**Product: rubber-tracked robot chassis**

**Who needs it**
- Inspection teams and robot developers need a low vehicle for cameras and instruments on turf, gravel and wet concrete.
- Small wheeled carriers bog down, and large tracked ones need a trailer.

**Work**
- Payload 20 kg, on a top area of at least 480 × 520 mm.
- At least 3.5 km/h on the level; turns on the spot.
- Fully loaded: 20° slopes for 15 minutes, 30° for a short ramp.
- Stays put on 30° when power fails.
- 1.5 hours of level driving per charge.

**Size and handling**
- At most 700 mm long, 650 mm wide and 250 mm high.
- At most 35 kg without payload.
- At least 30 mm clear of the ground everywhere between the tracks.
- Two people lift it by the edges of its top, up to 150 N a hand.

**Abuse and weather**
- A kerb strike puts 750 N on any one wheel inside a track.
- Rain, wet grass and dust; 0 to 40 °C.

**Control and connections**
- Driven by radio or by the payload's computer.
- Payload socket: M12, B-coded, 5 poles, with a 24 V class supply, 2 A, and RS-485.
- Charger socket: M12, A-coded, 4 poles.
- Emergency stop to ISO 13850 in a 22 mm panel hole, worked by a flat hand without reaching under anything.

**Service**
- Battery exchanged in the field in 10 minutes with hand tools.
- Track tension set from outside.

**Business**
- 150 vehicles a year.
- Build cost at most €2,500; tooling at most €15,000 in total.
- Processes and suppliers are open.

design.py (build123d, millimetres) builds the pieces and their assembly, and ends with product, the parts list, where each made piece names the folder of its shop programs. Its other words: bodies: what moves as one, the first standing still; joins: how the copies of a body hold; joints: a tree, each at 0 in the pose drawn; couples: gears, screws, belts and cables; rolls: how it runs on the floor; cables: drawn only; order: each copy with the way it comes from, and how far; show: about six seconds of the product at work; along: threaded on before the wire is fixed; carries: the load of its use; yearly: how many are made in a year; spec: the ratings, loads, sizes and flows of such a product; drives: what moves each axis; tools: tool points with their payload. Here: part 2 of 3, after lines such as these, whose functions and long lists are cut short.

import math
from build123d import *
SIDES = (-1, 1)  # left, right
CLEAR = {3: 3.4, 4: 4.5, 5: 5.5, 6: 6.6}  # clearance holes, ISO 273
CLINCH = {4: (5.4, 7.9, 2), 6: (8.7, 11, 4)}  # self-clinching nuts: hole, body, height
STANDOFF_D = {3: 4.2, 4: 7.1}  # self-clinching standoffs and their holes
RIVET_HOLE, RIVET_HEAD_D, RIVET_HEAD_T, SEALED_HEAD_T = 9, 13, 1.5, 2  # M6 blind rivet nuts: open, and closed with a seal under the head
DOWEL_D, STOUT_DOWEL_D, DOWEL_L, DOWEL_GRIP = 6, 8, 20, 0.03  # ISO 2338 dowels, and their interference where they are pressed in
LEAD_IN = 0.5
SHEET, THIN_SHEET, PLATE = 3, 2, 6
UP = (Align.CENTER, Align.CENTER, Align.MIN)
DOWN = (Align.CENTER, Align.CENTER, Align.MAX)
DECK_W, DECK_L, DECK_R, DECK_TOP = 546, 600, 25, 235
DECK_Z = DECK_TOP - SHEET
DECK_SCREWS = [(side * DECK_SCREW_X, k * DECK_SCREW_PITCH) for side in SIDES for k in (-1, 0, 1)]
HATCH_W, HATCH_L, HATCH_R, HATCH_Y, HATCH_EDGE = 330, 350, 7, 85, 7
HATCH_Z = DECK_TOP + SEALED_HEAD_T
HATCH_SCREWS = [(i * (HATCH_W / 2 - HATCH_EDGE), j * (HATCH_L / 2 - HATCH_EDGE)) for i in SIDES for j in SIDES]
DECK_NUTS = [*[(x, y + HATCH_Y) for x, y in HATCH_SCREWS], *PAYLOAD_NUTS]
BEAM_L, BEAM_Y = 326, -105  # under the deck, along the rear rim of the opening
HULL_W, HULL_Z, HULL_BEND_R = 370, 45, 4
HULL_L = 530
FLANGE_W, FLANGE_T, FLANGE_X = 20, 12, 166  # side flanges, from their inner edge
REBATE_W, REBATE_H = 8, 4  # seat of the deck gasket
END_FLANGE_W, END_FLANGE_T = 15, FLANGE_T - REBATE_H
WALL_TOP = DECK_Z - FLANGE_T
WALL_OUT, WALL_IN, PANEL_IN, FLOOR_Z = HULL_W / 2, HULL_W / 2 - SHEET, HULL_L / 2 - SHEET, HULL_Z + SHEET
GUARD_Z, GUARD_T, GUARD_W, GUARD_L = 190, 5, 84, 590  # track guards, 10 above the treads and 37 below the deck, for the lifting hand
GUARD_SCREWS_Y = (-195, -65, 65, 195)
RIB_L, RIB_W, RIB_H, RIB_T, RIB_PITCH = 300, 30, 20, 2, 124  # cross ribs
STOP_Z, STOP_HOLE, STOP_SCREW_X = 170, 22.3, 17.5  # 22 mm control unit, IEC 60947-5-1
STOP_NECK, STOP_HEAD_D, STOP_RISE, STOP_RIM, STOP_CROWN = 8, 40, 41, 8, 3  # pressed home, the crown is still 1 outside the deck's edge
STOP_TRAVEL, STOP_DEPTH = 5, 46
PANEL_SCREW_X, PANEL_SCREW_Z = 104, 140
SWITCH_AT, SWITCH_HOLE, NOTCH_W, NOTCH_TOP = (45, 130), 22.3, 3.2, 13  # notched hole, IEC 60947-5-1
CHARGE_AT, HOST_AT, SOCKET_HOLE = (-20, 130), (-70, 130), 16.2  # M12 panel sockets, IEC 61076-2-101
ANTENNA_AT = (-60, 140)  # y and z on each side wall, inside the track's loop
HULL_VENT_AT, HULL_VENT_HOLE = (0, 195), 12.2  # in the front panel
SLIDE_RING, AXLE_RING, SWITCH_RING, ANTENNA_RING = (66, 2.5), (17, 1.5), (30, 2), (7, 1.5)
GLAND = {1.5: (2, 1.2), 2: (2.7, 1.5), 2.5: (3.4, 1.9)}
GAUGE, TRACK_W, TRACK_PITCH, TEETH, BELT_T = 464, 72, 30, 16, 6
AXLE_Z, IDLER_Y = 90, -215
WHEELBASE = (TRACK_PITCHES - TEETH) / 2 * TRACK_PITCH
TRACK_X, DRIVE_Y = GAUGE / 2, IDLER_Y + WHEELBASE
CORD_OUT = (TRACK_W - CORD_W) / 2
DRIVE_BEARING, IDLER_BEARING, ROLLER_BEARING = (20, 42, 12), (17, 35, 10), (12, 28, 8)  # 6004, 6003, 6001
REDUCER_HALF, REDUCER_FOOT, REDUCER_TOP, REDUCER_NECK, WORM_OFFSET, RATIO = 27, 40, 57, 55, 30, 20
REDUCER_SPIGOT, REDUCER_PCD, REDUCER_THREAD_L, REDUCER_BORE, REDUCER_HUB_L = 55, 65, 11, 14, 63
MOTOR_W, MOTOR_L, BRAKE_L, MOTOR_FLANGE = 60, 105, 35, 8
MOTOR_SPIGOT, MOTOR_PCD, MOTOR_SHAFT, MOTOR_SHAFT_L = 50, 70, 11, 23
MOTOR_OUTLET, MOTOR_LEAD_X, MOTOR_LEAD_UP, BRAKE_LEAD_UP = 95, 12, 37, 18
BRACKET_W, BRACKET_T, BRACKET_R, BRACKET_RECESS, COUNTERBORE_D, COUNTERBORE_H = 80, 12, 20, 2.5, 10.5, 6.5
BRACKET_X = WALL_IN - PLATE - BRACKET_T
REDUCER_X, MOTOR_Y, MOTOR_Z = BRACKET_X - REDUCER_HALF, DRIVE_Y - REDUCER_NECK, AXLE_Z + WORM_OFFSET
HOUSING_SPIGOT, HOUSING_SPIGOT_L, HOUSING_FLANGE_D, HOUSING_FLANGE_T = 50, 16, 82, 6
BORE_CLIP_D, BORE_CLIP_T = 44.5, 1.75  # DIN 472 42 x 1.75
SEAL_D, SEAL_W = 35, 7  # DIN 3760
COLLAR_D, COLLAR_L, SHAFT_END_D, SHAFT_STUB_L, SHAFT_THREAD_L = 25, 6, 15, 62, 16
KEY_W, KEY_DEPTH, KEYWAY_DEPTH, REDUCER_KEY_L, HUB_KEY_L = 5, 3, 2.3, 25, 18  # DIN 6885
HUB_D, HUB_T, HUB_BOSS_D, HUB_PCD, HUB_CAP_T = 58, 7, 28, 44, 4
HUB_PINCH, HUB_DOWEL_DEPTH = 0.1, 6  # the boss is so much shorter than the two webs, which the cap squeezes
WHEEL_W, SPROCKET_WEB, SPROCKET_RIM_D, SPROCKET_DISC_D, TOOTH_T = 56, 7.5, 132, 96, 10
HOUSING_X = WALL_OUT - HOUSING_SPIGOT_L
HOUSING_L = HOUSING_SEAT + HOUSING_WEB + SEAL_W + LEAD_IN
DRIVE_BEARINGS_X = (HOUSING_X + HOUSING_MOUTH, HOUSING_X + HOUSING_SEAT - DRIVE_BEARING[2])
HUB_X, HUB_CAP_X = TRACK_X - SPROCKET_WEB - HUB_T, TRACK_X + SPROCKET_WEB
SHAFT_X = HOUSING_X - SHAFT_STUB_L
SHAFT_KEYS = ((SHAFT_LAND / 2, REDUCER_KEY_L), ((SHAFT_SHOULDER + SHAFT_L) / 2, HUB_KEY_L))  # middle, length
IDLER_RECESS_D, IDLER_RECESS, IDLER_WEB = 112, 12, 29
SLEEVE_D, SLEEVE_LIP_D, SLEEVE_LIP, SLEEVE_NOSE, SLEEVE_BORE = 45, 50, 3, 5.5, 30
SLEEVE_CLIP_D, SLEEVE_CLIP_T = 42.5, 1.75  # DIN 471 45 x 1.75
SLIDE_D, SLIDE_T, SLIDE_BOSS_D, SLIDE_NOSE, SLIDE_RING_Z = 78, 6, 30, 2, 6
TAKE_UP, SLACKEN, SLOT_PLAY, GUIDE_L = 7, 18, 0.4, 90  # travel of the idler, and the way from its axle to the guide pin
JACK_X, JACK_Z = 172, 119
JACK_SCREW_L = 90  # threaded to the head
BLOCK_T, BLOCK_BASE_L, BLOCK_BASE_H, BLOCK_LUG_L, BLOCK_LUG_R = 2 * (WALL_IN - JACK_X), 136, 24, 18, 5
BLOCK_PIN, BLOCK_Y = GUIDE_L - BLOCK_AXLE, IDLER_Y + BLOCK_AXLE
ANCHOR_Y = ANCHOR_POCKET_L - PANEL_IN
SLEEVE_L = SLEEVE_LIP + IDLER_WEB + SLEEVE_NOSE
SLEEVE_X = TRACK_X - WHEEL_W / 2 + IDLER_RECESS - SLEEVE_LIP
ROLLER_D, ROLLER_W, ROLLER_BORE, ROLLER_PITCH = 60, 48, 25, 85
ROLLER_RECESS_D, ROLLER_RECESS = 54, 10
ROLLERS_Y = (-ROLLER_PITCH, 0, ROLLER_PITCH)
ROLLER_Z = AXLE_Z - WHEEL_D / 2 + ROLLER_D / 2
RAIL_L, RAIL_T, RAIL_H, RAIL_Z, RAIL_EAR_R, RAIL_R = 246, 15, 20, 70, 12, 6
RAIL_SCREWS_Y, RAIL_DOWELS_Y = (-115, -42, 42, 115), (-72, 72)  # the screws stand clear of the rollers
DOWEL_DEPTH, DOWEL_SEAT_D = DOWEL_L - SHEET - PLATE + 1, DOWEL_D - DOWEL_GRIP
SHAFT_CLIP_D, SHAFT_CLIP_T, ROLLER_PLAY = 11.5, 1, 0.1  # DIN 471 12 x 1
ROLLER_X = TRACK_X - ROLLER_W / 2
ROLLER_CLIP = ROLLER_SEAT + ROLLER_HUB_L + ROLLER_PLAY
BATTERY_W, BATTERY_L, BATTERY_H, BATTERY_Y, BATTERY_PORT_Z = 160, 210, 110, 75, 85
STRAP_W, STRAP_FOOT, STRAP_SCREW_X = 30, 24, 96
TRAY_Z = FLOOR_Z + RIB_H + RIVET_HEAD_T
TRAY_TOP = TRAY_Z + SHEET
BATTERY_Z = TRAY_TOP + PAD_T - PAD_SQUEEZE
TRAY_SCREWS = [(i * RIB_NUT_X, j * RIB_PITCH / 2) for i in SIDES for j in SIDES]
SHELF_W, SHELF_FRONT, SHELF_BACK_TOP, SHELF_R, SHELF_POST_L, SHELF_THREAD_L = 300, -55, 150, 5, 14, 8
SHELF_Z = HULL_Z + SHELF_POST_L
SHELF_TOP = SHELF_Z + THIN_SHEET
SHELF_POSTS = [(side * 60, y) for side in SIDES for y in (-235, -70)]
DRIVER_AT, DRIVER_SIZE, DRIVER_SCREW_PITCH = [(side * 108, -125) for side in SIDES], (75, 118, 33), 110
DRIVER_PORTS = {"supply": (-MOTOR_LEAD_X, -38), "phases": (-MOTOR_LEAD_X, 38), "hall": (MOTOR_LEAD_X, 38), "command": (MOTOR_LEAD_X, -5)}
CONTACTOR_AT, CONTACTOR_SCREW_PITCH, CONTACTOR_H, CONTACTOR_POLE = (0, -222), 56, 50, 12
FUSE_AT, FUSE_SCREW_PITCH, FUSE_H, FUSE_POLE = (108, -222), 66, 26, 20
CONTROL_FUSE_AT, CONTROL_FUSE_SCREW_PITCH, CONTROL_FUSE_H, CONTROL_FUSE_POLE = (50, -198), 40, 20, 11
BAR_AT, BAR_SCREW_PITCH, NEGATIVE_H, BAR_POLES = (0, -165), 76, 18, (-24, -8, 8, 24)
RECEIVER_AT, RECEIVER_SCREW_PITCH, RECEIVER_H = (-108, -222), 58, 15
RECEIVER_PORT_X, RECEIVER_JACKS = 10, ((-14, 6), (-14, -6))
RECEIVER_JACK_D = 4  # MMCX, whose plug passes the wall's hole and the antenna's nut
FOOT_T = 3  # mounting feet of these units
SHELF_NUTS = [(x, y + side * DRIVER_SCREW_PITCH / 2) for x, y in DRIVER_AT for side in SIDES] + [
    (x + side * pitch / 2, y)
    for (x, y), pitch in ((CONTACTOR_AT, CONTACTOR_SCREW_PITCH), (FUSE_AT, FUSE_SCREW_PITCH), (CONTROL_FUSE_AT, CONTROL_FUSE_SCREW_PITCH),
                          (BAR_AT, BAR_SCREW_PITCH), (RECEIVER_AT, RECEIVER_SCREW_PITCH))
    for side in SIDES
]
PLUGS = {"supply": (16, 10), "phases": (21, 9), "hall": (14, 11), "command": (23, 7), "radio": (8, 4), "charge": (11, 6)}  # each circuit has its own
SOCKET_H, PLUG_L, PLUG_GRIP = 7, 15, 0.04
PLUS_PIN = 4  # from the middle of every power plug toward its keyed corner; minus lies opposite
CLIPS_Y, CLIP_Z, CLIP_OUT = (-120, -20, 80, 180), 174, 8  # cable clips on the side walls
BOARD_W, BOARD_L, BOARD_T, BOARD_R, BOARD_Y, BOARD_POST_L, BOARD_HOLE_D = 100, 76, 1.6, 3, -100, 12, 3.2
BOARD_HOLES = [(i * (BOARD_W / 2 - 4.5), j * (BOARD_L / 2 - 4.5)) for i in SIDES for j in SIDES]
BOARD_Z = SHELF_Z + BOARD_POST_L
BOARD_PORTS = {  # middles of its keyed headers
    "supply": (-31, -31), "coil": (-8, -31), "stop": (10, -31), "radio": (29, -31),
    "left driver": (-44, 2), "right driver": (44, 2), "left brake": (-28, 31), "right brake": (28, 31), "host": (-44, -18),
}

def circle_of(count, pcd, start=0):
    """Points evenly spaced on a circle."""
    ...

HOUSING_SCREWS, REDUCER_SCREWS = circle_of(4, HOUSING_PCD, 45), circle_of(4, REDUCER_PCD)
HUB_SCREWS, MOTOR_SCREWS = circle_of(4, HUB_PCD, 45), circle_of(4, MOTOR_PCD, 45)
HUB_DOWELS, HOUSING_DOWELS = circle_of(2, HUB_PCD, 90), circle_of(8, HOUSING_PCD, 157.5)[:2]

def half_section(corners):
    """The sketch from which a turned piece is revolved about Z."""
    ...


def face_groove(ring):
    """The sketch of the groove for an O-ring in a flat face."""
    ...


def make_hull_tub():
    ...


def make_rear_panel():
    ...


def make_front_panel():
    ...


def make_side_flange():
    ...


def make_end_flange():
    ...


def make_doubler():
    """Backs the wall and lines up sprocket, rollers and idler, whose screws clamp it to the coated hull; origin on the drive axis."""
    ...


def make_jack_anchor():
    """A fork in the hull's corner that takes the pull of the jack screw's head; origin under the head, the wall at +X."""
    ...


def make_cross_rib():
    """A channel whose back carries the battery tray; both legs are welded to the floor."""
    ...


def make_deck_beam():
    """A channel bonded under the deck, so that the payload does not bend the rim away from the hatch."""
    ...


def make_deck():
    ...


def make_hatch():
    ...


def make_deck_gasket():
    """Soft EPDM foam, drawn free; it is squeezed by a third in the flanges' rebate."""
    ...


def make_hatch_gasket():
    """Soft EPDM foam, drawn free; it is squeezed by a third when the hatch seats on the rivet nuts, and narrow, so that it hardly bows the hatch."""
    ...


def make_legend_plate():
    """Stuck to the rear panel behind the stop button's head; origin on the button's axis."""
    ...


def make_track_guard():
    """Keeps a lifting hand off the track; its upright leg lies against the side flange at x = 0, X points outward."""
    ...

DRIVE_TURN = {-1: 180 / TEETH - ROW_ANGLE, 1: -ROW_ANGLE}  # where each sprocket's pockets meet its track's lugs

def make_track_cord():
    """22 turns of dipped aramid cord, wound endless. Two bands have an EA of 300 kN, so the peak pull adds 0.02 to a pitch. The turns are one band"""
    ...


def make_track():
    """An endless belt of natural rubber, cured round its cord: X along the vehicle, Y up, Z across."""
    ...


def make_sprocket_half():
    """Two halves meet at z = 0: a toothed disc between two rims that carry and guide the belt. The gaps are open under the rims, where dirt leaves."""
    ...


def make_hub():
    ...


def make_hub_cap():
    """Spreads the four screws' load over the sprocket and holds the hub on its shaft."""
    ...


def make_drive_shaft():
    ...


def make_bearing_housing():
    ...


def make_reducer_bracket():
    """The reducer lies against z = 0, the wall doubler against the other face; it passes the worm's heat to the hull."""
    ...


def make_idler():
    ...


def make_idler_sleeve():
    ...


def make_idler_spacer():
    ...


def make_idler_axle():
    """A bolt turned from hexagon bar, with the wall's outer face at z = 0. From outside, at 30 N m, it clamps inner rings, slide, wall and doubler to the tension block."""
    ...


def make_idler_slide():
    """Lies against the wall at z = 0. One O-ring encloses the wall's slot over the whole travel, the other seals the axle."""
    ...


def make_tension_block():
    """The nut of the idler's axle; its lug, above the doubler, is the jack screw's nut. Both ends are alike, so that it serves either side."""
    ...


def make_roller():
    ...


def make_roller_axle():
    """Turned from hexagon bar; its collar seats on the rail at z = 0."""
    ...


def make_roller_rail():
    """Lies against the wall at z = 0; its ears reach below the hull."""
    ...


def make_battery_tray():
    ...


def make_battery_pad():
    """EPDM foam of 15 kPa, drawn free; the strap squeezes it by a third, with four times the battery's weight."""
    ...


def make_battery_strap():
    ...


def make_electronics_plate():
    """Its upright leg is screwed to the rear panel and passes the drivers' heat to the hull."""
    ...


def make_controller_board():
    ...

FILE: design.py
# ---------------------------------------------------------------- bought units


def make_reducer_case():
    """Output along Z, the worm along X above it, the motor flange toward -X."""
    worm = Plane.YZ * Pos(WORM_OFFSET, 0)
    with BuildPart() as case:
        with BuildSketch():
            with Locations((0, (REDUCER_TOP - REDUCER_FOOT) / 2)):
                RectangleRounded(2 * REDUCER_FOOT, REDUCER_TOP + REDUCER_FOOT, 6)
        extrude(amount=REDUCER_HALF - 4, both=True)
        Cylinder(37.5, 2 * REDUCER_HALF)
        Cylinder(REDUCER_SPIGOT / 2 - 0.02, 2 * REDUCER_HALF + 4)
        with Locations(*[(side * 27, y) for side in SIDES for y in (-27, 44)]):
            Hole(3.25)  # foot holes
        with Locations((0, REDUCER_TOP)):
            with GridLocations(10, 0, 5, 1):
                Box(6, 8, 2 * REDUCER_HALF, mode=Mode.SUBTRACT)  # cooling ribs
        with Locations(worm * Pos(0, 0, -REDUCER_NECK)):
            Cylinder(22, REDUCER_NECK - REDUCER_FOOT, align=UP)
            Box(MOTOR_W, MOTOR_W, MOTOR_FLANGE, align=UP)
            Cylinder(MOTOR_SPIGOT / 2, 3.5, align=UP, mode=Mode.SUBTRACT)
            Cylinder(10.05, REDUCER_NECK + 34, align=UP, mode=Mode.SUBTRACT)
            with Locations(*MOTOR_SCREWS):
                Cylinder(2.5, MOTOR_FLANGE, align=UP, mode=Mode.SUBTRACT)  # M5
        Cylinder(24, 18, mode=Mode.SUBTRACT)
        Hole(12.55)
        with Locations(*[(x, y, side * REDUCER_HALF) for x, y in REDUCER_SCREWS for side in SIDES]):
            Cylinder(3, 2 * REDUCER_THREAD_L, mode=Mode.SUBTRACT)  # M6
    return case.part


def make_worm_wheel():
    with BuildPart() as wheel:
        Cylinder(12.5, REDUCER_HUB_L)
        Cylinder(21.5, 17.8)
        Hole(REDUCER_BORE / 2)
        Box(REDUCER_BORE / 2 + KEYWAY_DEPTH, KEY_W, REDUCER_HUB_L, align=(Align.MIN, Align.CENTER, Align.CENTER), mode=Mode.SUBTRACT)
    return wheel.part


def make_worm():
    """Origin in the motor's flange face."""
    with BuildPart() as worm:
        revolve(half_section([
            (MOTOR_SHAFT, 4, LEAD_IN), (20, 4), (20, 32), (16, 32), (16, REDUCER_NECK + 24), (20, REDUCER_NECK + 24),
            (20, REDUCER_NECK + 33.9), (0, REDUCER_NECK + 33.9), (0, MOTOR_SHAFT_L + 2), (MOTOR_SHAFT, MOTOR_SHAFT_L + 2),
        ]), Axis.Z)
        Box(MOTOR_SHAFT / 2 + 1.8, 4, MOTOR_SHAFT_L + 2, align=(Align.MIN, Align.CENTER, Align.MIN), mode=Mode.SUBTRACT)
    return worm.part


def motor_outline():
    """The square frame, with its corners relieved for the screws."""
    with BuildSketch() as outline:
        Rectangle(MOTOR_W, MOTOR_W)
        with GridLocations(MOTOR_W, MOTOR_W, 2, 2):
            RectangleRounded(22, 22, 5.5, mode=Mode.SUBTRACT)
    return outline.sketch


def make_motor_stator():
    """Flange face at z = 0, shaft toward +Z, leads on +Y."""
    frame = motor_outline()
    with BuildPart() as stator:
        extrude(frame, -MOTOR_L)
        with BuildSketch():
            RectangleRounded(MOTOR_W, MOTOR_W, 4)
            with Locations(*MOTOR_SCREWS):
                Circle(CLEAR[5] / 2, mode=Mode.SUBTRACT)
        extrude(amount=-MOTOR_FLANGE)
        Cylinder(MOTOR_SPIGOT / 2 - 0.02, 3, align=UP)
        with Locations((0, MOTOR_W / 2, -MOTOR_OUTLET)):
            Box(36, 14, 22, align=(Align.CENTER, Align.MIN, Align.MIN))  # outlet of the phase and Hall leads
        Hole(6.05)
        with Locations((0, 0, -MOTOR_L / 2)):
            Cylinder(16.5, 70.2, mode=Mode.SUBTRACT)
    return stator.part


def make_motor_rotor():
    with BuildPart() as rotor:
        revolve(half_section([
            (0, -MOTOR_L - 20), (12, -MOTOR_L - 20), (12, -MOTOR_L / 2 - 35), (32, -MOTOR_L / 2 - 35), (32, -MOTOR_L / 2 + 35),
            (12, -MOTOR_L / 2 + 35), (12, 4), (MOTOR_SHAFT, 4), (MOTOR_SHAFT, MOTOR_SHAFT_L, LEAD_IN), (0, MOTOR_SHAFT_L),
        ]), Axis.Z)
        with BuildSketch(Plane.YZ):
            with Locations((0, MOTOR_SHAFT_L - 9)):
                SlotOverall(16, 4, rotation=90)
        extrude(amount=MOTOR_SHAFT / 2 + 1.5)  # its 4 x 4 key
    return rotor.part


def make_motor_brake():
    frame = motor_outline()
    with BuildPart() as brake:
        extrude(frame, -BRAKE_L)
        chamfer(brake.faces().sort_by(Axis.Z)[0].edges(), 1)
        Hole(6.05, 21)
    return brake.part


def make_stop_body():
    """Origin in the panel's outer face, the neck toward +Z."""
    with BuildPart() as body:
        with BuildSketch(Plane.XY.offset(-SHEET)):
            RectangleRounded(2 * STOP_SCREW_X + 10, 30, 4)
            with GridLocations(2 * STOP_SCREW_X, 0, 2, 1):
                Circle(4 / 2, mode=Mode.SUBTRACT)  # M4
        extrude(amount=-8)
        with Locations((0, 0, -SHEET)):
            Box(28, 28, STOP_DEPTH - SHEET, align=DOWN)  # two contact blocks
            Cylinder(11, SHEET + STOP_NECK, align=UP)
        chamfer(body.faces().sort_by(Axis.Z)[-1].edges(), 1)
        with Locations((0, 0, STOP_NECK)):
            Hole(8.1, 6 + STOP_TRAVEL)
    return body.part


def make_stop_head():
    edge, rim = STOP_RISE - STOP_CROWN, STOP_HEAD_D / 2
    with BuildPart() as head:
        with BuildSketch(Plane.XZ) as section:
            with BuildLine():
                Polyline((0, STOP_RISE), (0, STOP_NECK - 6), (8, STOP_NECK - 6), (8, edge - STOP_RIM - 5), (rim - 3, edge - STOP_RIM), (rim, edge - STOP_RIM), (rim, edge))
                TangentArc((0, STOP_RISE), (rim, edge), tangent=(1, 0))
            make_face()
            fillet(section.vertices().sort_by_distance((rim, edge))[0], 3)
        revolve(axis=Axis.Z)
    return head.part


SWITCH_DEPTH, SWITCH_POLE = 40, 10


def make_switch_body():
    """Origin in the panel's outer face, the threaded neck toward +Z."""
    groove = Pos(0, 0, -SHEET) * face_groove(SWITCH_RING)
    with BuildPart() as body:
        with Locations((0, 0, -SHEET)):
            Cylinder(21, SWITCH_DEPTH - SHEET - 8, align=DOWN)
            Cylinder(11, SHEET + 8, align=UP)
            Box(NOTCH_W - 0.4, NOTCH_TOP - 0.4, SHEET - 0.5, align=(Align.CENTER, Align.MIN, Align.MIN))  # its nib
        extrude(groove, -GLAND[SWITCH_RING[1]][1], mode=Mode.SUBTRACT)
        with Locations(*[(0, side * SWITCH_POLE, -SWITCH_DEPTH) for side in SIDES]):
            Box(12, 10, 8, align=UP)  # terminals
        with Locations((0, 0, 8)):
            Hole(5.1, 14)
        with Locations((0, 0, -6.1)):
            Cylinder(8.1, 3.2, align=UP, mode=Mode.SUBTRACT)
    return body.part


def make_switch_key():
    with BuildPart() as key:
        with Locations((0, 0, -6)):
            Cylinder(5, 14, align=UP)
            Cylinder(8, 3, align=UP)  # the collar that keeps it in
        with Locations((0, 0, 8)):
            Cylinder(9, 3, align=UP)
            Box(6, 20, 18, align=UP)
        fillet(key.edges().filter_by(Axis.X).group_by(Axis.Z)[-1], 4)
    return key.part


PANEL_SOCKET_FRONT, PANEL_SOCKET_BACK, PANEL_SOCKET_DEPTH, PANEL_SOCKET_NUT_T = 10 - SHEET, 9 + SHEET, 13 + SHEET, 3
PANEL_SOCKET_PINS = circle_of(4, 5.5, 45)


def make_panel_socket(pins, ribbed):
    """M12, its sealing flange behind the panel; origin in the panel's outer face."""
    floor, face = PANEL_SOCKET_FRONT - 9, PANEL_SOCKET_FRONT - 0.5
    with BuildPart() as socket:
        revolve(half_section([
            (0, -PANEL_SOCKET_BACK), (16, -PANEL_SOCKET_BACK), (16, -SHEET - 3), (20, -SHEET - 3), (20, -SHEET), (16, -SHEET), (16, PANEL_SOCKET_FRONT, 0.4),
            (12, PANEL_SOCKET_FRONT), (12, floor), (8.4, floor), (8.4, face), (0, face),
        ]), Axis.Z)
        with Locations((0, 4.2, floor)):
            Box(0.9, 0.7, face - floor, align=UP, mode=Mode.ADD if ribbed else Mode.SUBTRACT)  # coding B has a rib, coding A a keyway
        with Locations(*[(x, y, -PANEL_SOCKET_DEPTH) for x, y in pins]):
            Cylinder(0.7, PANEL_SOCKET_DEPTH - PANEL_SOCKET_BACK, align=UP)  # solder ends
        with Locations(*[(x, y, face) for x, y in pins]):
            Hole(0.5, 8)
    return socket.part


def make_socket_cap():
    """Screws into an M12 socket, on whose mouth it seals at z = 0."""
    with BuildPart() as cap:
        revolve(half_section([(0, 0), (9.6, 0), (9.6, -6), (12, -6, LEAD_IN), (12, 0), (16, 0), (16, 5, 1), (0, 5)]), Axis.Z)
    return cap.part


def make_blanking_plug():
    """Shuts the hole through which the key reaches a jack screw."""
    with BuildPart() as plug:
        revolve(half_section([(0, -SHEET), (CLEAR[6] + 0.2, -SHEET, LEAD_IN), (CLEAR[6] + 0.2, 0), (8, 0), (8, 0.8, 0.3), (0, 0.8)]), Axis.Z)
    return plug.part


HULL_VENT_STUD, HULL_VENT_NUT_T = 10, 4


def make_hull_vent():
    """Origin in the panel's outer face, the stud toward -Z."""
    with BuildPart() as vent:
        revolve(half_section([(0, -HULL_VENT_STUD), (12, -HULL_VENT_STUD, 1), (12, 0), (18, 0), (18, 5, 1), (0, 5)]), Axis.Z)
    return vent.part


ANTENNA_STUD, ANTENNA_L = 12, 30  # each sees fore and aft along its wall, through rubber and plastic, and out under the deck


def make_antenna():
    groove = face_groove(ANTENNA_RING)
    with BuildPart() as antenna:
        revolve(half_section([(0, -ANTENNA_STUD), (6, -ANTENNA_STUD, LEAD_IN), (6, 0), (14, 0), (14, 10), (9, 13), (8, ANTENNA_L, 2), (0, ANTENNA_L)]), Axis.Z)
        extrude(groove, GLAND[ANTENNA_RING[1]][1], mode=Mode.SUBTRACT)
    return antenna.part


def plug_outline(size):
    """One corner is cut off, so that the plug goes in one way only."""
    with BuildSketch() as outline:
        Rectangle(*size)
        chamfer(outline.vertices().group_by(Axis.X)[-1].sort_by(Axis.Y)[-1], 2.5)
    return outline.sketch


def make_plug(size):
    outline = plug_outline(size)
    with BuildPart() as plug:
        extrude(outline, PLUG_L)
        chamfer(plug.faces().sort_by(Axis.Z)[0].edges(), LEAD_IN)
    return plug.part


def socket_for(size):
    """It grips its plug."""
    outline = plug_outline([side - PLUG_GRIP for side in size])
    with BuildPart() as socket:
        Box(size[0] + 3, size[1] + 3, SOCKET_H, align=UP)
        extrude(outline, SOCKET_H, mode=Mode.SUBTRACT)
    return socket.part


BATTERY_PORTS = {"power": Plane.XZ.offset(BATTERY_L / 2) * Pos(0, BATTERY_PORT_Z), "charge": Plane.XZ.offset(-BATTERY_L / 2) * Pos(CHARGE_AT[0], CHARGE_AT[1] - BATTERY_Z) * Rot(0, 180, 0)}


def make_battery():
    power, charge = socket_for(PLUGS["supply"]), socket_for(PLUGS["charge"])
    with BuildPart() as battery:
        Box(BATTERY_W, BATTERY_L, BATTERY_H, align=UP)
        fillet(battery.edges().filter_by(Axis.Z), 6)
        with Locations(BATTERY_PORTS["power"]):
            add(power)
        with Locations(BATTERY_PORTS["charge"]):
            add(charge)
    return battery.part


def make_driver():
    width, length, height = DRIVER_SIZE
    sockets = {name: socket_for(PLUGS[name]) for name in DRIVER_PORTS}
    with BuildPart() as driver:
        Box(width, length, FOOT_T, align=UP)
        Box(width, length - 20, height, align=UP)
        with Locations(*[(side * width / 2, 0, z) for side in SIDES for z in range(7, height - 4, 6)]):
            Box(12, length, 3, mode=Mode.SUBTRACT)  # cooling fins
        with GridLocations(0, DRIVER_SCREW_PITCH, 1, 2):
            Hole(CLEAR[4] / 2)
        for name, (x, y) in DRIVER_PORTS.items():
            with Locations((x, y, height)):
                add(sockets[name])
    return driver.part


def foot(pitch, width):
    """The mounting foot of a small unit, for two M4 screws."""
    with BuildSketch() as outline:
        RectangleRounded(pitch + 10, width, 3)
        with GridLocations(pitch, 0, 2, 1):
            Circle(CLEAR[4] / 2, mode=Mode.SUBTRACT)
    return outline.sketch


def make_contactor():
    base = foot(CONTACTOR_SCREW_PITCH, 24)
    with BuildPart() as contactor:
        extrude(base, FOOT_T)
        Cylinder(21, CONTACTOR_H - 8, align=UP)
        with GridLocations(2 * CONTACTOR_POLE, 0, 2, 1):
            Box(10, 18, CONTACTOR_H, align=UP)  # main terminals
        with Locations((0, 15)):
            Box(8, 6, CONTACTOR_H - 4, align=UP)  # coil terminals
    return contactor.part


def make_fuse_holder():
    base = foot(FUSE_SCREW_PITCH, 24)
    with BuildPart() as holder:
        extrude(base, FOOT_T)
        Box(54, 22, FUSE_H - 6, align=UP)
        with GridLocations(2 * FUSE_POLE, 0, 2, 1):
            Box(10, 12, FUSE_H, align=UP)  # terminals
        Box(26, 12, FUSE_H - 2, align=UP)  # the fuse
    return holder.part


def make_control_fuse_holder():
    base = foot(CONTROL_FUSE_SCREW_PITCH, 16)
    with BuildPart() as holder:
        extrude(base, FOOT_T)
        Box(30, 14, CONTROL_FUSE_H - 6, align=UP)
        with GridLocations(2 * CONTROL_FUSE_POLE, 0, 2, 1):
            Box(6, 7, CONTROL_FUSE_H, align=UP)  # terminals
        Box(11, 4, CONTROL_FUSE_H + 2, align=UP)  # the fuse
    return holder.part


def make_negative_bar():
    base = foot(BAR_SCREW_PITCH, 20)
    with BuildPart() as bar:
        extrude(base, FOOT_T)
        Box(64, 16, NEGATIVE_H - 6, align=UP)
        with Locations(*[(x, 0) for x in BAR_POLES]):
            Cylinder(5, NEGATIVE_H, align=UP)
    return bar.part


def make_receiver():
    base, signal = foot(RECEIVER_SCREW_PITCH, 20), socket_for(PLUGS["radio"])
    with BuildPart() as receiver:
        extrude(base, FOOT_T)
        Box(47, 26, RECEIVER_H, align=UP)
        with Locations((RECEIVER_PORT_X, 0, RECEIVER_H)):
            add(signal)
        with Locations(*[(x, y, RECEIVER_H) for x, y in RECEIVER_JACKS]):
            Cylinder(RECEIVER_JACK_D / 2, SOCKET_H, align=UP)  # antenna sockets
    return receiver.part


def make_cable_clip():
    """Its adhesive pad is at z = 0; cables run along X."""
    with BuildPart() as clip:
        Box(20, 24, 2, align=UP)
        Box(8, 20, 2 * CLIP_OUT - 2, align=UP)
        with Locations((0, 0, CLIP_OUT)):
            Box(8, 17, 8, mode=Mode.SUBTRACT)
    return clip.part


# ---------------------------------------------------------------- standard parts

CAP_HEAD = {3: (5.5, 2.5), 4: (7, 3), 5: (8.5, 4), 6: (10, 5)}  # ISO 4762: head, key
BUTTON_HEAD = {4: (7.6, 2.2, 2.5), 6: (10.5, 3.3, 4)}  # ISO 7380: head, height, key


def make_cap_screw(d, length):
    head, key = CAP_HEAD[d]
    with BuildPart() as screw:
        revolve(half_section([(0, -length), (d, -length, 0.1 * d), (d, 0), (head, 0), (head, d, 0.09 * d), (0, d)]), Axis.Z)
        with BuildSketch(Plane.XY.offset(d)):
            RegularPolygon(key / 2, 6, major_radius=False)
        extrude(amount=-0.55 * d, mode=Mode.SUBTRACT)
    return screw.part


def make_button_screw(d, length):
    head, height, key = BUTTON_HEAD[d]
    with BuildPart() as screw:
        with BuildSketch(Plane.XZ):
            with BuildLine():
                Polyline((0.62 * key, height), (0, height), (0, -length), (0.4 * d, -length), (d / 2, 0.1 * d - length), (d / 2, 0), (head / 2, 0), (head / 2, 0.15 * height))
                RadiusArc((head / 2, 0.15 * height), (0.62 * key, height), -0.55 * head)
            make_face()
        revolve(axis=Axis.Z)
        with BuildSketch(Plane.XY.offset(height)):
            RegularPolygon(key / 2, 6, major_radius=False)
        extrude(amount=-0.6 * height, mode=Mode.SUBTRACT)
    return screw.part


def make_nut(d, flats, height):
    bevel = min(0.08 * flats, 0.3 * height)
    with BuildPart() as nut:
        with BuildSketch():
            RegularPolygon(flats / 2, 6, major_radius=False)
        extrude(amount=height)
        revolve(half_section([(0, 0), (flats, 0), (1.2 * flats, bevel), (1.2 * flats, height - bevel), (flats, height), (0, height)]), Axis.Z, mode=Mode.INTERSECT)
        Hole(d / 2)
    return nut.part


def make_ring(bore, outside, width):
    """A standoff, or one ring of a bearing."""
    with BuildPart() as ring:
        Cylinder(outside / 2, width, align=UP)
        Hole(bore / 2)
    return ring.part


def make_bearing(bore, outside, width):
    """Inner ring, and outer ring with its balls and seals."""
    split = bore + 0.32 * (outside - bore)
    return make_ring(bore, split, width), make_ring(split + 0.6, outside, width)


def make_clinch_nut(d):
    shank, body, height = CLINCH[d]
    with BuildPart() as nut:
        revolve(half_section([(d, -0.9), (shank, -0.9), (shank, 0), (body, 0), (body, height), (d, height)]), Axis.Z)
    return nut.part


def make_rivet_nut():
    with BuildPart() as nut:
        revolve(half_section([(6, -14), (8.9, -14, 0.4), (8.9, 0), (RIVET_HEAD_D, 0), (RIVET_HEAD_D, RIVET_HEAD_T), (7.2, RIVET_HEAD_T), (7.2, -7.5), (6, -7.5)]), Axis.Z)
    return nut.part


def make_sealed_rivet_nut():
    with BuildPart() as nut:
        revolve(half_section([
            (0, -19), (8.9, -19, 0.4), (8.9, 0), (RIVET_HEAD_D, 0), (RIVET_HEAD_D, SEALED_HEAD_T), (7.2, SEALED_HEAD_T), (7.2, -7.5), (6, -7.5), (6, -17), (0, -17),
        ]), Axis.Z)
    return nut.part


def make_blind_standoff():
    with BuildPart() as post:
        Cylinder(STANDOFF_D[4] / 2, SHELF_POST_L, align=UP)
        with Locations((0, 0, SHELF_POST_L)):
            Hole(4 / 2, SHELF_THREAD_L)  # M4
    return post.part


def make_dowel(d):
    with BuildPart() as dowel:
        Cylinder(d / 2, DOWEL_L, align=UP)
        chamfer(dowel.edges().filter_by(GeomType.CIRCLE), 0.1 * d)
    return dowel.part


def make_o_ring(bore, cord):
    """Drawn free."""
    with BuildPart() as ring:
        Torus((bore + cord) / 2, cord / 2)
    return ring.part


def make_key(length):
    with BuildPart() as key:
        with BuildSketch():
            SlotOverall(length, KEY_W)
        extrude(amount=KEY_W)
        chamfer(key.edges().group_by(Axis.Z)[0] + key.edges().group_by(Axis.Z)[-1], 0.3)
    return key.part


def make_shaft_seal():
    """The air side is at z = 0."""
    bore, room = DRIVE_BEARING[0], SEAL_D - DRIVE_BEARING[0]
    case = [(0.93, 0), (1, 0.1), (1, 0.9), (0.93, 1), (0.76, 1), (0.72, 0.95), (0.72, 0.28)]
    lips = [(0.3, 0.28), (0.25, 0.42), (0.4, 0.6), (0.36, 0.88), (0.23, 0.95), (0, 0.72), (0.205, 0.28), (0.21, 0.18), (0, 0.1), (0, 0.04), (0.22, 0)]
    with BuildPart() as seal:
        revolve(half_section([*[(bore + a * room, b * SEAL_W) for a, b in case], *[(bore + 2 * a * SEAL_W, b * SEAL_W) for a, b in lips]]), Axis.Z)
    return seal.part


def make_shaft_circlip(groove_d, thickness, lug, width, eye_d):
    inner, gap = groove_d / 2, lug
    with BuildPart() as ring:
        with BuildSketch():
            with Locations((0, 0.2 * width)):
                Circle(inner + 0.8 * width)
            Rectangle(gap + 2 * lug, 2 * inner, align=(Align.CENTER, Align.MAX))
            Circle(inner + lug, mode=Mode.INTERSECT)
            Circle(inner, mode=Mode.SUBTRACT)
            Rectangle(gap, 2 * inner, align=(Align.CENTER, Align.MAX), mode=Mode.SUBTRACT)
            with Locations(*[(side * lug, -math.sqrt((inner + lug / 2) ** 2 - lug**2)) for side in SIDES]):
                Circle(eye_d / 2, mode=Mode.SUBTRACT)
        extrude(amount=thickness)
    return ring.part


def make_bore_circlip():
    outer, lug, width, gap = BORE_CLIP_D / 2, 5.9, 4.1, 7.1
    with BuildPart() as ring:
        with BuildSketch():
            Circle(outer + width)
            with Locations((0, -0.2 * width)):
                Circle(outer - 0.8 * width, mode=Mode.SUBTRACT)
            with Locations((0, -outer)):
                Rectangle(gap + 2 * lug, 2 * (lug + 1))
            Circle(outer, mode=Mode.INTERSECT)
            Rectangle(gap, 2 * outer, align=(Align.CENTER, Align.MAX), mode=Mode.SUBTRACT)
            with Locations(*[(side * (gap + lug) / 2, 4.3 - outer) for side in SIDES]):
                Circle(1.25, mode=Mode.SUBTRACT)
        extrude(amount=BORE_CLIP_T)
    return ring.part


# ---------------------------------------------------------------- places

FLIP = Rot(180, 0, 0)


def outward(side, x, y, z, turn=0):
    """Z points out of that side of the vehicle; X points forward, raised by turn."""
    return Location(Plane((side * x, y, z), x_dir=(0, math.cos(math.radians(turn)), math.sin(math.radians(turn))), z_dir=(side, 0, 0)))


def alongside(side, x, thickness, y, z):
    """A plate whose inner face is x from the middle, with X forward and Y up on both sides."""
    return Location(Plane((x if side > 0 else -x - thickness, y, z), x_dir=(0, 1, 0), z_dir=(1, 0, 0)))


def upright(side, x, y, z):
    """Z points out of that side of the vehicle, Y up."""
    return Location(Plane((side * x, y, z), x_dir=(0, side, 0), z_dir=(side, 0, 0)))


def facing(end, x, y, z):
    """Z points out of the front (1) or the rear (-1), Y up."""
    return Location(Plane((x, y, z), x_dir=(-end, 0, 0), z_dir=(0, end, 0)))


def drive(side, x):
    """On a drive axis, turned so that the sprocket's pockets meet the track's lugs."""
    return outward(side, x, DRIVE_Y, AXLE_Z, DRIVE_TURN[side])


def fixed(side, x):
    return outward(side, x, DRIVE_Y, AXLE_Z)


def idling(side, x):
    return outward(side, x, IDLER_Y, AXLE_Z)


def motor(side):
    return facing(1, side * REDUCER_X, MOTOR_Y, MOTOR_Z)


def key_seat(side, d, middle):
    return drive(side, SHAFT_X) * Location(Plane((d / 2 - KEY_DEPTH, 0, middle), x_dir=(0, 0, 1), z_dir=(1, 0, 0)))


def seated(ring):
    """An O-ring on the floor of its groove, which goes from z = 0 toward +Z."""
    return Pos(0, 0, GLAND[ring[1]][1] - ring[1] / 2)


ROLLERS = [(side, y) for side in SIDES for y in ROLLERS_Y]
STOP = facing(-1, 0, -HULL_L / 2, STOP_Z)
SWITCH, CHARGE, HOST = [facing(1, x, HULL_L / 2, z) for x, z in (SWITCH_AT, CHARGE_AT, HOST_AT)]
ANTENNAS = [outward(side, WALL_OUT, *ANTENNA_AT) for side in SIDES]
HULL_VENT = facing(1, HULL_VENT_AT[0], HULL_L / 2, HULL_VENT_AT[1])
BATTERY = Pos(0, BATTERY_Y, BATTERY_Z)
DRIVER_TOP = SHELF_TOP + DRIVER_SIZE[2]


def driver_port(k, name):
    return Pos(DRIVER_AT[k][0] + DRIVER_PORTS[name][0], DRIVER_AT[k][1] + DRIVER_PORTS[name][1], DRIVER_TOP)


POWER_PLUGS = [driver_port(0, "supply"), driver_port(1, "supply"), BATTERY * BATTERY_PORTS["power"]]
RADIO_PLUG, CHARGE_PLUG = Pos(RECEIVER_AT[0] + RECEIVER_PORT_X, RECEIVER_AT[1], SHELF_TOP + RECEIVER_H), BATTERY * BATTERY_PORTS["charge"]

if __name__ == "__main__":
    side_flange, end_flange, doubler, anchor, rib = make_side_flange(), make_end_flange(), make_doubler(), make_jack_anchor(), make_cross_rib()
    track, cord, sprocket, hub, hub_cap, shaft = make_track(), make_track_cord(), make_sprocket_half(), make_hub(), make_hub_cap(), make_drive_shaft()
    housing, bracket, seal, bore_clip = make_bearing_housing(), make_reducer_bracket(), make_shaft_seal(), make_bore_circlip()
    idler, sleeve, spacer, idler_axle = make_idler(), make_idler_sleeve(), make_idler_spacer(), make_idler_axle()
    slide, block, rail, roller, roller_axle = make_idler_slide(), make_tension_block(), make_roller_rail(), make_roller(), make_roller_axle()
    case, worm_wheel, worm, stator, rotor, brake = make_reducer_case(), make_worm_wheel(), make_worm(), make_motor_stator(), make_motor_rotor(), make_motor_brake()
    drive_inner, drive_outer = make_bearing(*DRIVE_BEARING)
    idler_inner, idler_outer = make_bearing(*IDLER_BEARING)
    roller_inner, roller_outer = make_bearing(*ROLLER_BEARING)
    long_key, short_key, dowel, blanking_plug = make_key(REDUCER_KEY_L), make_key(HUB_KEY_L), make_dowel(DOWEL_D), make_blanking_plug()
    stout_dowel, socket_nut, socket_cap, antenna = make_dowel(STOUT_DOWEL_D), make_nut(16, 19, PANEL_SOCKET_NUT_T), make_socket_cap(), make_antenna()
    slide_ring, axle_ring, antenna_ring = make_o_ring(*SLIDE_RING), make_o_ring(*AXLE_RING), make_o_ring(*ANTENNA_RING)
    shaft_clip, sleeve_clip = make_shaft_circlip(SHAFT_CLIP_D, SHAFT_CLIP_T, 3.3, 1.8, 1.7), make_shaft_circlip(SLEEVE_CLIP_D, SLEEVE_CLIP_T, 6.7, 4.7, 2.5)
    m3x6, m4x8, m5x16 = [make_cap_screw(*size) for size in ((3, 6), (4, 8), (5, 16))]
    m6x14, m6x16, m6x20, m6x25, m6x30, jack_screw = [make_cap_screw(6, length) for length in (14, 16, 20, 25, 30, JACK_SCREW_L)]
    button_m4, button_m6, rivet_nut, clinch_m4, clinch_m6 = make_button_screw(4, 12), make_button_screw(6, 10), make_rivet_nut(), make_clinch_nut(4), make_clinch_nut(6)
    shelf_post, board_post, sealed_nut = make_blind_standoff(), make_ring(3, STANDOFF_D[3], BOARD_POST_L), make_sealed_rivet_nut()
    driver, clip, nut_m6, plugs = make_driver(), make_cable_clip(), make_nut(6, 10, 5.2), {name: make_plug(size) for name, size in PLUGS.items()}
    guard = make_track_guard()
    idler_bearings_x = (SLEEVE_X, SLEEVE_X + SLEEVE_L - IDLER_BEARING[2])
    roller_bearings_x = (ROLLER_X + ROLLER_RECESS, ROLLER_X + ROLLER_W - ROLLER_RECESS - ROLLER_BEARING[2])
    loop = alongside(1, 0, 0, IDLER_Y + WHEELBASE / 2, AXLE_Z)

    assembly = Compound(children=[
        Pos(0, 0, HULL_Z) * make_hull_tub(),  # Hull tub-1
        facing(-1, 0, -PANEL_IN, HULL_Z) * make_rear_panel(),  # Rear panel-1
        facing(-1, 0, HULL_L / 2, HULL_Z) * make_front_panel(),  # Front panel-1

        *[Pos(s * FLANGE_X, 0, WALL_TOP) * Rot(0, 0, -90 * s) * side_flange for s in SIDES],  # Side flange
        *[Pos(0, s * (PANEL_IN + END_FLANGE_W / 2), WALL_TOP) * end_flange for s in SIDES],  # End flange
        *[alongside(s, WALL_IN - PLATE, PLATE, DRIVE_Y, AXLE_Z) * doubler for s in SIDES],  # Doubler
        *[Location(Plane((s * JACK_X, ANCHOR_Y, JACK_Z), x_dir=(s, 0, 0), z_dir=(0, 1, 0))) * anchor for s in SIDES],  # Jack anchor
        *[Pos(0, BATTERY_Y + s * RIB_PITCH / 2, FLOOR_Z + RIB_H) * Rot(0, 180, 0) * rib for s in SIDES],  # Cross rib
        *[Pos(x, y, HULL_Z) * shelf_post for x, y in SHELF_POSTS],  # Floor standoff
        *[Pos(x, y + BATTERY_Y, FLOOR_Z + RIB_H) * rivet_nut for x, y in TRAY_SCREWS],  # Rib rivet nut
        Pos(0, 0, DECK_Z - REBATE_H) * make_deck_gasket(),  # Deck gasket-1
        Pos(0, 0, DECK_Z) * make_deck(),  # Deck-1
        Pos(0, BEAM_Y, DECK_Z) * FLIP * make_deck_beam(),  # Deck beam-1
        *[Pos(x, y, DECK_TOP) * button_m6 for x, y in DECK_SCREWS],  # Deck screw
        *[Pos(x, y, DECK_TOP) * sealed_nut for x, y in DECK_NUTS],  # Deck rivet nut
        Pos(0, HATCH_Y, DECK_TOP) * make_hatch_gasket(),  # Hatch gasket-1
        Pos(0, HATCH_Y, HATCH_Z) * make_hatch(),  # Hatch-1
        *[Pos(x, y + HATCH_Y, HATCH_Z + SHEET) * m6x20 for x, y in HATCH_SCREWS],  # Hatch screw
        Pos(-TRACK_X, 0, 0) * loop * track,  # Track-1
        Pos(TRACK_X, 0, 0) * loop * Rot(0, 0, 180) * track,  # Track-2
        *[Pos(s * (TRACK_X + k * CORD_OUT), 0, 0) * loop * cord for s in SIDES for k in SIDES],  # Track cord
        *[Pos(s * (FLANGE_X + FLANGE_W), 0, GUARD_Z) * Rot(0, 0, 90 - 90 * s) * guard for s in SIDES],  # Track guard
        *[outward(s, FLANGE_X + FLANGE_W + GUARD_T, y, WALL_TOP + FLANGE_T / 2) * button_m4 for s in SIDES for y in GUARD_SCREWS_Y],  # Guard screw
        *[drive(s, TRACK_X) * turn * sprocket for s in SIDES for turn in (FLIP, Rot())],  # Sprocket half
        *[drive(s, HUB_X) * hub for s in SIDES],  # Hub
        *[drive(s, HUB_X + HUB_T - HUB_DOWEL_DEPTH) * Pos(*p) * stout_dowel for s in SIDES for p in HUB_DOWELS],  # Hub dowel
        *[drive(s, HUB_CAP_X) * hub_cap for s in SIDES],  # Hub cap
        *[drive(s, HUB_CAP_X + HUB_CAP_T) * Pos(*p) * m6x25 for s in SIDES for p in HUB_SCREWS],  # Sprocket screw
        *[drive(s, HUB_CAP_X + HUB_CAP_T) * m6x16 for s in SIDES],  # Shaft end screw
        *[drive(s, SHAFT_X) * shaft for s in SIDES],  # Drive shaft
        *[key_seat(s, REDUCER_BORE, SHAFT_KEYS[0][0]) * long_key for s in SIDES],  # Reducer key
        *[key_seat(s, SHAFT_END_D, SHAFT_KEYS[1][0]) * short_key for s in SIDES],  # Hub key
        *[fixed(s, HOUSING_X) * housing for s in SIDES],  # Bearing housing
        *[fixed(s, x) * drive_inner for s in SIDES for x in DRIVE_BEARINGS_X],  # Drive bearing inner
        *[fixed(s, x) * drive_outer for s in SIDES for x in DRIVE_BEARINGS_X],  # Drive bearing outer
        *[fixed(s, DRIVE_BEARINGS_X[0] - BORE_CLIP_T) * bore_clip for s in SIDES],  # Housing circlip
        *[fixed(s, HOUSING_X + HOUSING_L - LEAD_IN) * FLIP * seal for s in SIDES],  # Shaft seal
        *[fixed(s, WALL_OUT + HOUSING_FLANGE_T) * Pos(*p) * m6x25 for s in SIDES for p in HOUSING_SCREWS],  # Housing screw
        *[fixed(s, WALL_OUT + HOUSING_FLANGE_T - DOWEL_L) * Pos(*p) * dowel for s in SIDES for p in HOUSING_DOWELS],  # Housing dowel
        *[fixed(s, BRACKET_X) * bracket for s in SIDES],  # Reducer bracket
        *[fixed(s, BRACKET_X + BRACKET_T - COUNTERBORE_H) * Pos(*p) * m6x14 for s in SIDES for p in REDUCER_SCREWS],  # Reducer screw
        *[alongside(s, REDUCER_X, 0, DRIVE_Y, AXLE_Z) * case for s in SIDES],  # Reducer case
        *[drive(s, REDUCER_X) * worm_wheel for s in SIDES],  # Worm wheel
        *[motor(s) * worm for s in SIDES],  # Worm
        *[motor(s) * stator for s in SIDES],  # Motor stator
        *[motor(s) * rotor for s in SIDES],  # Motor rotor
        *[motor(s) * Pos(0, 0, -MOTOR_L) * brake for s in SIDES],  # Motor brake
        *[motor(s) * Pos(x, y, -MOTOR_FLANGE) * FLIP * m5x16 for s in SIDES for x, y in MOTOR_SCREWS],  # Motor screw
        *[idling(s, TRACK_X - WHEEL_W / 2) * idler for s in SIDES],  # Idler
        *[idling(s, SLEEVE_X) * sleeve for s in SIDES],  # Idler sleeve
        *[idling(s, SLEEVE_X + SLEEVE_LIP + IDLER_WEB) * sleeve_clip for s in SIDES],  # Idler circlip
        *[idling(s, x) * idler_inner for s in SIDES for x in idler_bearings_x],  # Idler bearing inner
        *[idling(s, x) * idler_outer for s in SIDES for x in idler_bearings_x],  # Idler bearing outer
        *[idling(s, SLEEVE_X + IDLER_BEARING[2]) * spacer for s in SIDES],  # Idler spacer
        *[idling(s, WALL_OUT) * idler_axle for s in SIDES],  # Idler axle
        *[idling(s, WALL_OUT) * slide for s in SIDES],  # Idler slide
        *[idling(s, WALL_OUT) * seated(SLIDE_RING) * slide_ring for s in SIDES],  # Slide O-ring
        *[idling(s, WALL_OUT + SLIDE_RING_Z) * axle_ring for s in SIDES],  # Axle O-ring
        *[upright(s, WALL_IN - BLOCK_T, BLOCK_Y, AXLE_Z) * block for s in SIDES],  # Tension block
        *[outward(s, WALL_IN - LEAD_IN - DOWEL_L, IDLER_Y + GUIDE_L, AXLE_Z) * stout_dowel for s in SIDES],  # Guide pin
        *[facing(-1, s * JACK_X, ANCHOR_Y, JACK_Z) * jack_screw for s in SIDES],  # Jack screw
        *[facing(-1, s * JACK_X, -HULL_L / 2, JACK_Z) * blanking_plug for s in SIDES],  # Blanking plug
        *[upright(s, WALL_OUT, 0, RAIL_Z) * rail for s in SIDES],  # Roller rail
        *[outward(s, WALL_OUT + RAIL_T, y, RAIL_Z) * m6x30 for s in SIDES for y in RAIL_SCREWS_Y],  # Rail screw
        *[outward(s, WALL_IN - PLATE, y, RAIL_Z) * FLIP * clinch_m6 for s in SIDES for y in RAIL_SCREWS_Y],  # Rail nut
        *[outward(s, WALL_OUT + DOWEL_DEPTH - DOWEL_L, y, RAIL_Z) * dowel for s in SIDES for y in RAIL_DOWELS_Y],  # Rail dowel
        *[outward(s, WALL_OUT + RAIL_T, y, ROLLER_Z) * roller_axle for s, y in ROLLERS],  # Roller axle
        *[outward(s, ROLLER_X, y, ROLLER_Z) * roller for s, y in ROLLERS],  # Roller
        *[outward(s, x, y, ROLLER_Z) * roller_inner for s, y in ROLLERS for x in roller_bearings_x],  # Roller bearing inner
        *[outward(s, x, y, ROLLER_Z) * roller_outer for s, y in ROLLERS for x in roller_bearings_x],  # Roller bearing outer
        *[outward(s, WALL_OUT + RAIL_T + ROLLER_CLIP, y, ROLLER_Z) * shaft_clip for s, y in ROLLERS],  # Roller circlip
        Pos(0, BATTERY_Y, TRAY_Z) * make_battery_tray(),  # Battery tray-1
        *[Pos(s * STRAP_SCREW_X, BATTERY_Y, TRAY_Z) * FLIP * clinch_m4 for s in SIDES],  # Tray nut
        *[Pos(x, y + BATTERY_Y, TRAY_TOP) * m6x20 for x, y in TRAY_SCREWS],  # Tray screw
        Pos(0, BATTERY_Y, TRAY_TOP) * make_battery_pad(),  # Battery pad-1
        BATTERY * make_battery(),  # Battery-1
        Pos(0, BATTERY_Y, TRAY_TOP) * make_battery_strap(),  # Battery strap-1
        *[Pos(s * STRAP_SCREW_X, BATTERY_Y, TRAY_TOP + THIN_SHEET) * m4x8 for s in SIDES],  # Strap screw
        Pos(0, 0, SHELF_Z) * make_electronics_plate(),  # Electronics plate-1
        *[Pos(x, y, SHELF_TOP) * m4x8 for x, y in SHELF_POSTS],  # Plate screw
        *[facing(1, s * PANEL_SCREW_X, THIN_SHEET - PANEL_IN, PANEL_SCREW_Z) * clinch_m6 for s in SIDES],  # Panel nut
        *[facing(-1, s * PANEL_SCREW_X, -HULL_L / 2, PANEL_SCREW_Z) * button_m6 for s in SIDES],  # Panel screw
        *[Pos(x, y, SHELF_Z) * FLIP * clinch_m4 for x, y in SHELF_NUTS],  # Unit nut
        *[Pos(x, y, SHELF_TOP + FOOT_T) * m4x8 for x, y in SHELF_NUTS],  # Unit screw
        *[Pos(x, y, SHELF_TOP) * driver for x, y in DRIVER_AT],  # Motor driver
        Pos(*CONTACTOR_AT, SHELF_TOP) * make_contactor(),  # Contactor-1
        Pos(*FUSE_AT, SHELF_TOP) * make_fuse_holder(),  # Fuse holder-1
        Pos(*CONTROL_FUSE_AT, SHELF_TOP) * make_control_fuse_holder(),  # Control fuse holder-1
        Pos(*BAR_AT, SHELF_TOP) * make_negative_bar(),  # Negative bar-1
        Pos(*RECEIVER_AT, SHELF_TOP) * make_receiver(),  # Radio receiver-1
        *[Pos(x, y + BOARD_Y, SHELF_Z) * board_post for x, y in BOARD_HOLES],  # Board standoff
        Pos(0, BOARD_Y, BOARD_Z) * make_controller_board(),  # Controller board-1
        *[Pos(x, y + BOARD_Y, BOARD_Z + BOARD_T) * m3x6 for x, y in BOARD_HOLES],  # Board screw
        *[place * plugs["supply"] for place in POWER_PLUGS],  # Power plug
        *[driver_port(k, "phases") * plugs["phases"] for k in (0, 1)],  # Phase plug
        *[driver_port(k, "hall") * plugs["hall"] for k in (0, 1)],  # Hall plug
        *[driver_port(k, "command") * plugs["command"] for k in (0, 1)],  # Signal plug
        RADIO_PLUG * plugs["radio"],  # Radio plug-1
        CHARGE_PLUG * plugs["charge"],  # Charge plug-1
        *[outward(s, WALL_IN, y, CLIP_Z) * FLIP * clip for s in SIDES for y in CLIPS_Y],  # Cable clip
        STOP * make_legend_plate(),  # Legend plate-1
        STOP * make_stop_body(),  # Stop button body-1
        STOP * make_stop_head(),  # Stop button head-1
        *[STOP * Pos(s * STOP_SCREW_X, 0) * button_m4 for s in SIDES],  # Stop button screw
        SWITCH * make_switch_body(),  # Main switch body-1
        SWITCH * make_switch_key(),  # Main switch key-1
        SWITCH * make_nut(22, 27, 5),  # Main switch nut-1
        SWITCH * Pos(0, 0, -SHEET) * FLIP * seated(SWITCH_RING) * make_o_ring(*SWITCH_RING),  # Switch O-ring-1
        CHARGE * make_panel_socket(PANEL_SOCKET_PINS, ribbed=False),  # Charge socket-1
        CHARGE * socket_nut,  # Charge socket nut-1
        CHARGE * Pos(0, 0, PANEL_SOCKET_FRONT) * socket_cap,  # Charge socket cap-1
        HOST * make_panel_socket([*PANEL_SOCKET_PINS, (0, 0)], ribbed=True),  # Host socket-1
        HOST * socket_nut,  # Host socket nut-1
        HOST * Pos(0, 0, PANEL_SOCKET_FRONT) * socket_cap,  # Host socket cap-1
        *[place * antenna for place in ANTENNAS],  # Antenna
        *[place * seated(ANTENNA_RING) * antenna_ring for place in ANTENNAS],  # Antenna O-ring
        *[place * Pos(0, 0, -SHEET) * FLIP * nut_m6 for place in ANTENNAS],  # Antenna nut
        HULL_VENT * make_hull_vent(),  # Hull vent-1
        HULL_VENT * Pos(0, 0, -SHEET) * FLIP * make_nut(12, 17, HULL_VENT_NUT_T),  # Hull vent nut-1
    ])


# ---------------------------------------------------------------- product

PITCH = {4: 0.7, 5: 0.8, 6: 1, 10: 1.5, 12: 1.75}
MOTOR_TORQUE, MOTOR_RPM, EFFICIENCY = 0.64, 3000, 0.7
DRIVE_TORQUE = round(MOTOR_TORQUE * RATIO * EFFICIENCY, 2)  # 235 N of pull from both tracks at 4.3 km/h, and twice that for a short climb
ALU_SHEET, ALU_BAR, BLACK_POWDER = "aluminium 5052-H32", "aluminium 6061-T6", "#1b1b1d paint"
HULL_PAINT, BLACK_ANODISED = "#302d2c paint", "#1c1c1e anodised"
MOTOR = "brushless DC motor 24 V 200 W 3000 rpm, 0.64 N m, frame 60, with Hall sensors, winding thermistor and 1.3 N m spring brake"
REDUCER = "worm gearbox reducer NMRV030 20:1, 14 mm hollow shaft, 12 N m at 2800 rpm, 18 N m at 1400 rpm"
STOP_BUTTON = "emergency stop button 22 mm, 40 mm head, latching, 2 NC 10 A, two-screw flange"
MAIN_SWITCH = "battery isolator switch 50 A 48 V DC, M22 neck, IP67"
CHARGE_SOCKET = "circular connector M12 A, 4 pins, panel, rear mount, 250 V, 4 A, IP67"
HOST_SOCKET = "circular connector M12 B, 5 pins, panel, rear mount, 60 V, 4 A, IP67"
MEMBRANE_VENT = "pressure-equalising membrane vent M12 x 1.5, IP67, with seal and nut"


def thread(d, start, end, male=False, pitch=None):
    return {"male": male, "d": d, "pitch": pitch or PITCH[d], "from": list(start), "to": list(end)}


def made(folder, material, finish, *threads):
    return {"folder": folder, "material": material, "finish": finish, **({"threads": list(threads)} if threads else {})}


def bought(name, material, finish, grams, *threads):
    return {"bought": name, "material": material, "finish": finish, "grams": grams, **({"threads": list(threads)} if threads else {})}


def standard(name, finish="blackened steel"):
    return {"bought": name, "finish": finish}


def copies(name, count, group=0):
    """The names of that group of so many copies: copies("Roller", 3, 1) are rollers 4 to 6."""
    return [f"{name}-{group * count + k + 1}" for k in range(count)]


def put(names, way=None, travel=None, **more):
    return {"put": [names] if isinstance(names, str) else list(names), **({"from": list(way), "travel": travel} if way else {}), **more}


def group(name, *steps):
    return {"group": name, "steps": list(steps)}


def driven(turns, seconds):
    """Both sprockets turn so far, and the vehicle moves by the track that they lay."""
    return {"move": {"left drive": 360 * turns, "right drive": 360 * turns, "roll": TEETH * TRACK_PITCH * turns}, "seconds": seconds}


def cable(d, finish, *corners):
    """A cable from corner to corner inside the hull, bent to 3.2 diameters at each."""
    points = [Vector(*p) for p in corners]
    ways = [(b - a).normalized() for a, b in zip(points, points[1:])]
    through = [(points[0], ways[0])]
    for corner, before, after in zip(points[1:], ways, ways[1:]):
        reach = 3.2 * d * math.tan(math.radians(before.get_angle(after)) / 2)
        through += [(corner - before * reach, before), (corner + after * reach, after)]
    through.append((points[-1], ways[-1]))
    return {"d": d, "finish": finish, "through": [["hull", [round(v, 2) for v in p], [round(v, 4) for v in way]] for p, way in through]}


def arch(d, finish, start, end, height, *between):
    """A cable that rises from one terminal, crosses at that height and drops to the other."""
    return cable(d, finish, start, *[(p[0], p[1], height) for p in (start, *between, end)], end)


def lead(place, offset=0):
    """Where a wire leaves the back of a plug."""
    return tuple((place * Pos(offset, 0, PLUG_L)).position)


def header(name, offset=0):
    """The back of the plug on one of the board's headers."""
    return BOARD_PORTS[name][0] + offset, BOARD_PORTS[name][1] + BOARD_Y, BOARD_Z + BOARD_T + 8


RED, BLACK, GREY = "red plastic", "black plastic", "grey plastic"
ABOVE = (0, 0, 1)
FUSE_IN, FUSE_OUT = [(FUSE_AT[0] + s * FUSE_POLE, FUSE_AT[1], SHELF_TOP + FUSE_H) for s in SIDES]
CONTROL_IN, CONTROL_OUT = [(CONTROL_FUSE_AT[0] + s * CONTROL_FUSE_POLE, CONTROL_FUSE_AT[1], SHELF_TOP + CONTROL_FUSE_H) for s in SIDES]
POLES = {(s, k): (CONTACTOR_AT[0] + s * CONTACTOR_POLE, CONTACTOR_AT[1] + k * 5, SHELF_TOP + CONTACTOR_H) for s in SIDES for k in SIDES}
COIL = (CONTACTOR_AT[0], CONTACTOR_AT[1] + 15, SHELF_TOP + CONTACTOR_H - 4)
NEGATIVE = [(BAR_AT[0] + x, BAR_AT[1], SHELF_TOP + NEGATIVE_H) for x in BAR_POLES]
PLUS, MINUS = lead(POWER_PLUGS[-1], PLUS_PIN), lead(POWER_PLUGS[-1], -PLUS_PIN)
SWITCH_IN, SWITCH_OUT = [(SWITCH_AT[0], HULL_L / 2 - SWITCH_DEPTH, SWITCH_AT[1] + s * SWITCH_POLE) for s in SIDES]
ALONG_WALL, BEHIND_PANEL = WALL_IN - CLIP_OUT, BATTERY_Y + BATTERY_L / 2 + 25
JACKS = [(RECEIVER_AT[0] + x, RECEIVER_AT[1] + y, SHELF_TOP + RECEIVER_H + SOCKET_H) for x, y in RECEIVER_JACKS]
COAX_X, COAX_Y = 155, (-195, -245)

bodies, joints, couples, drives, joins, running_gear, drive_cables = {"hull": []}, [], [], [], [], [], []
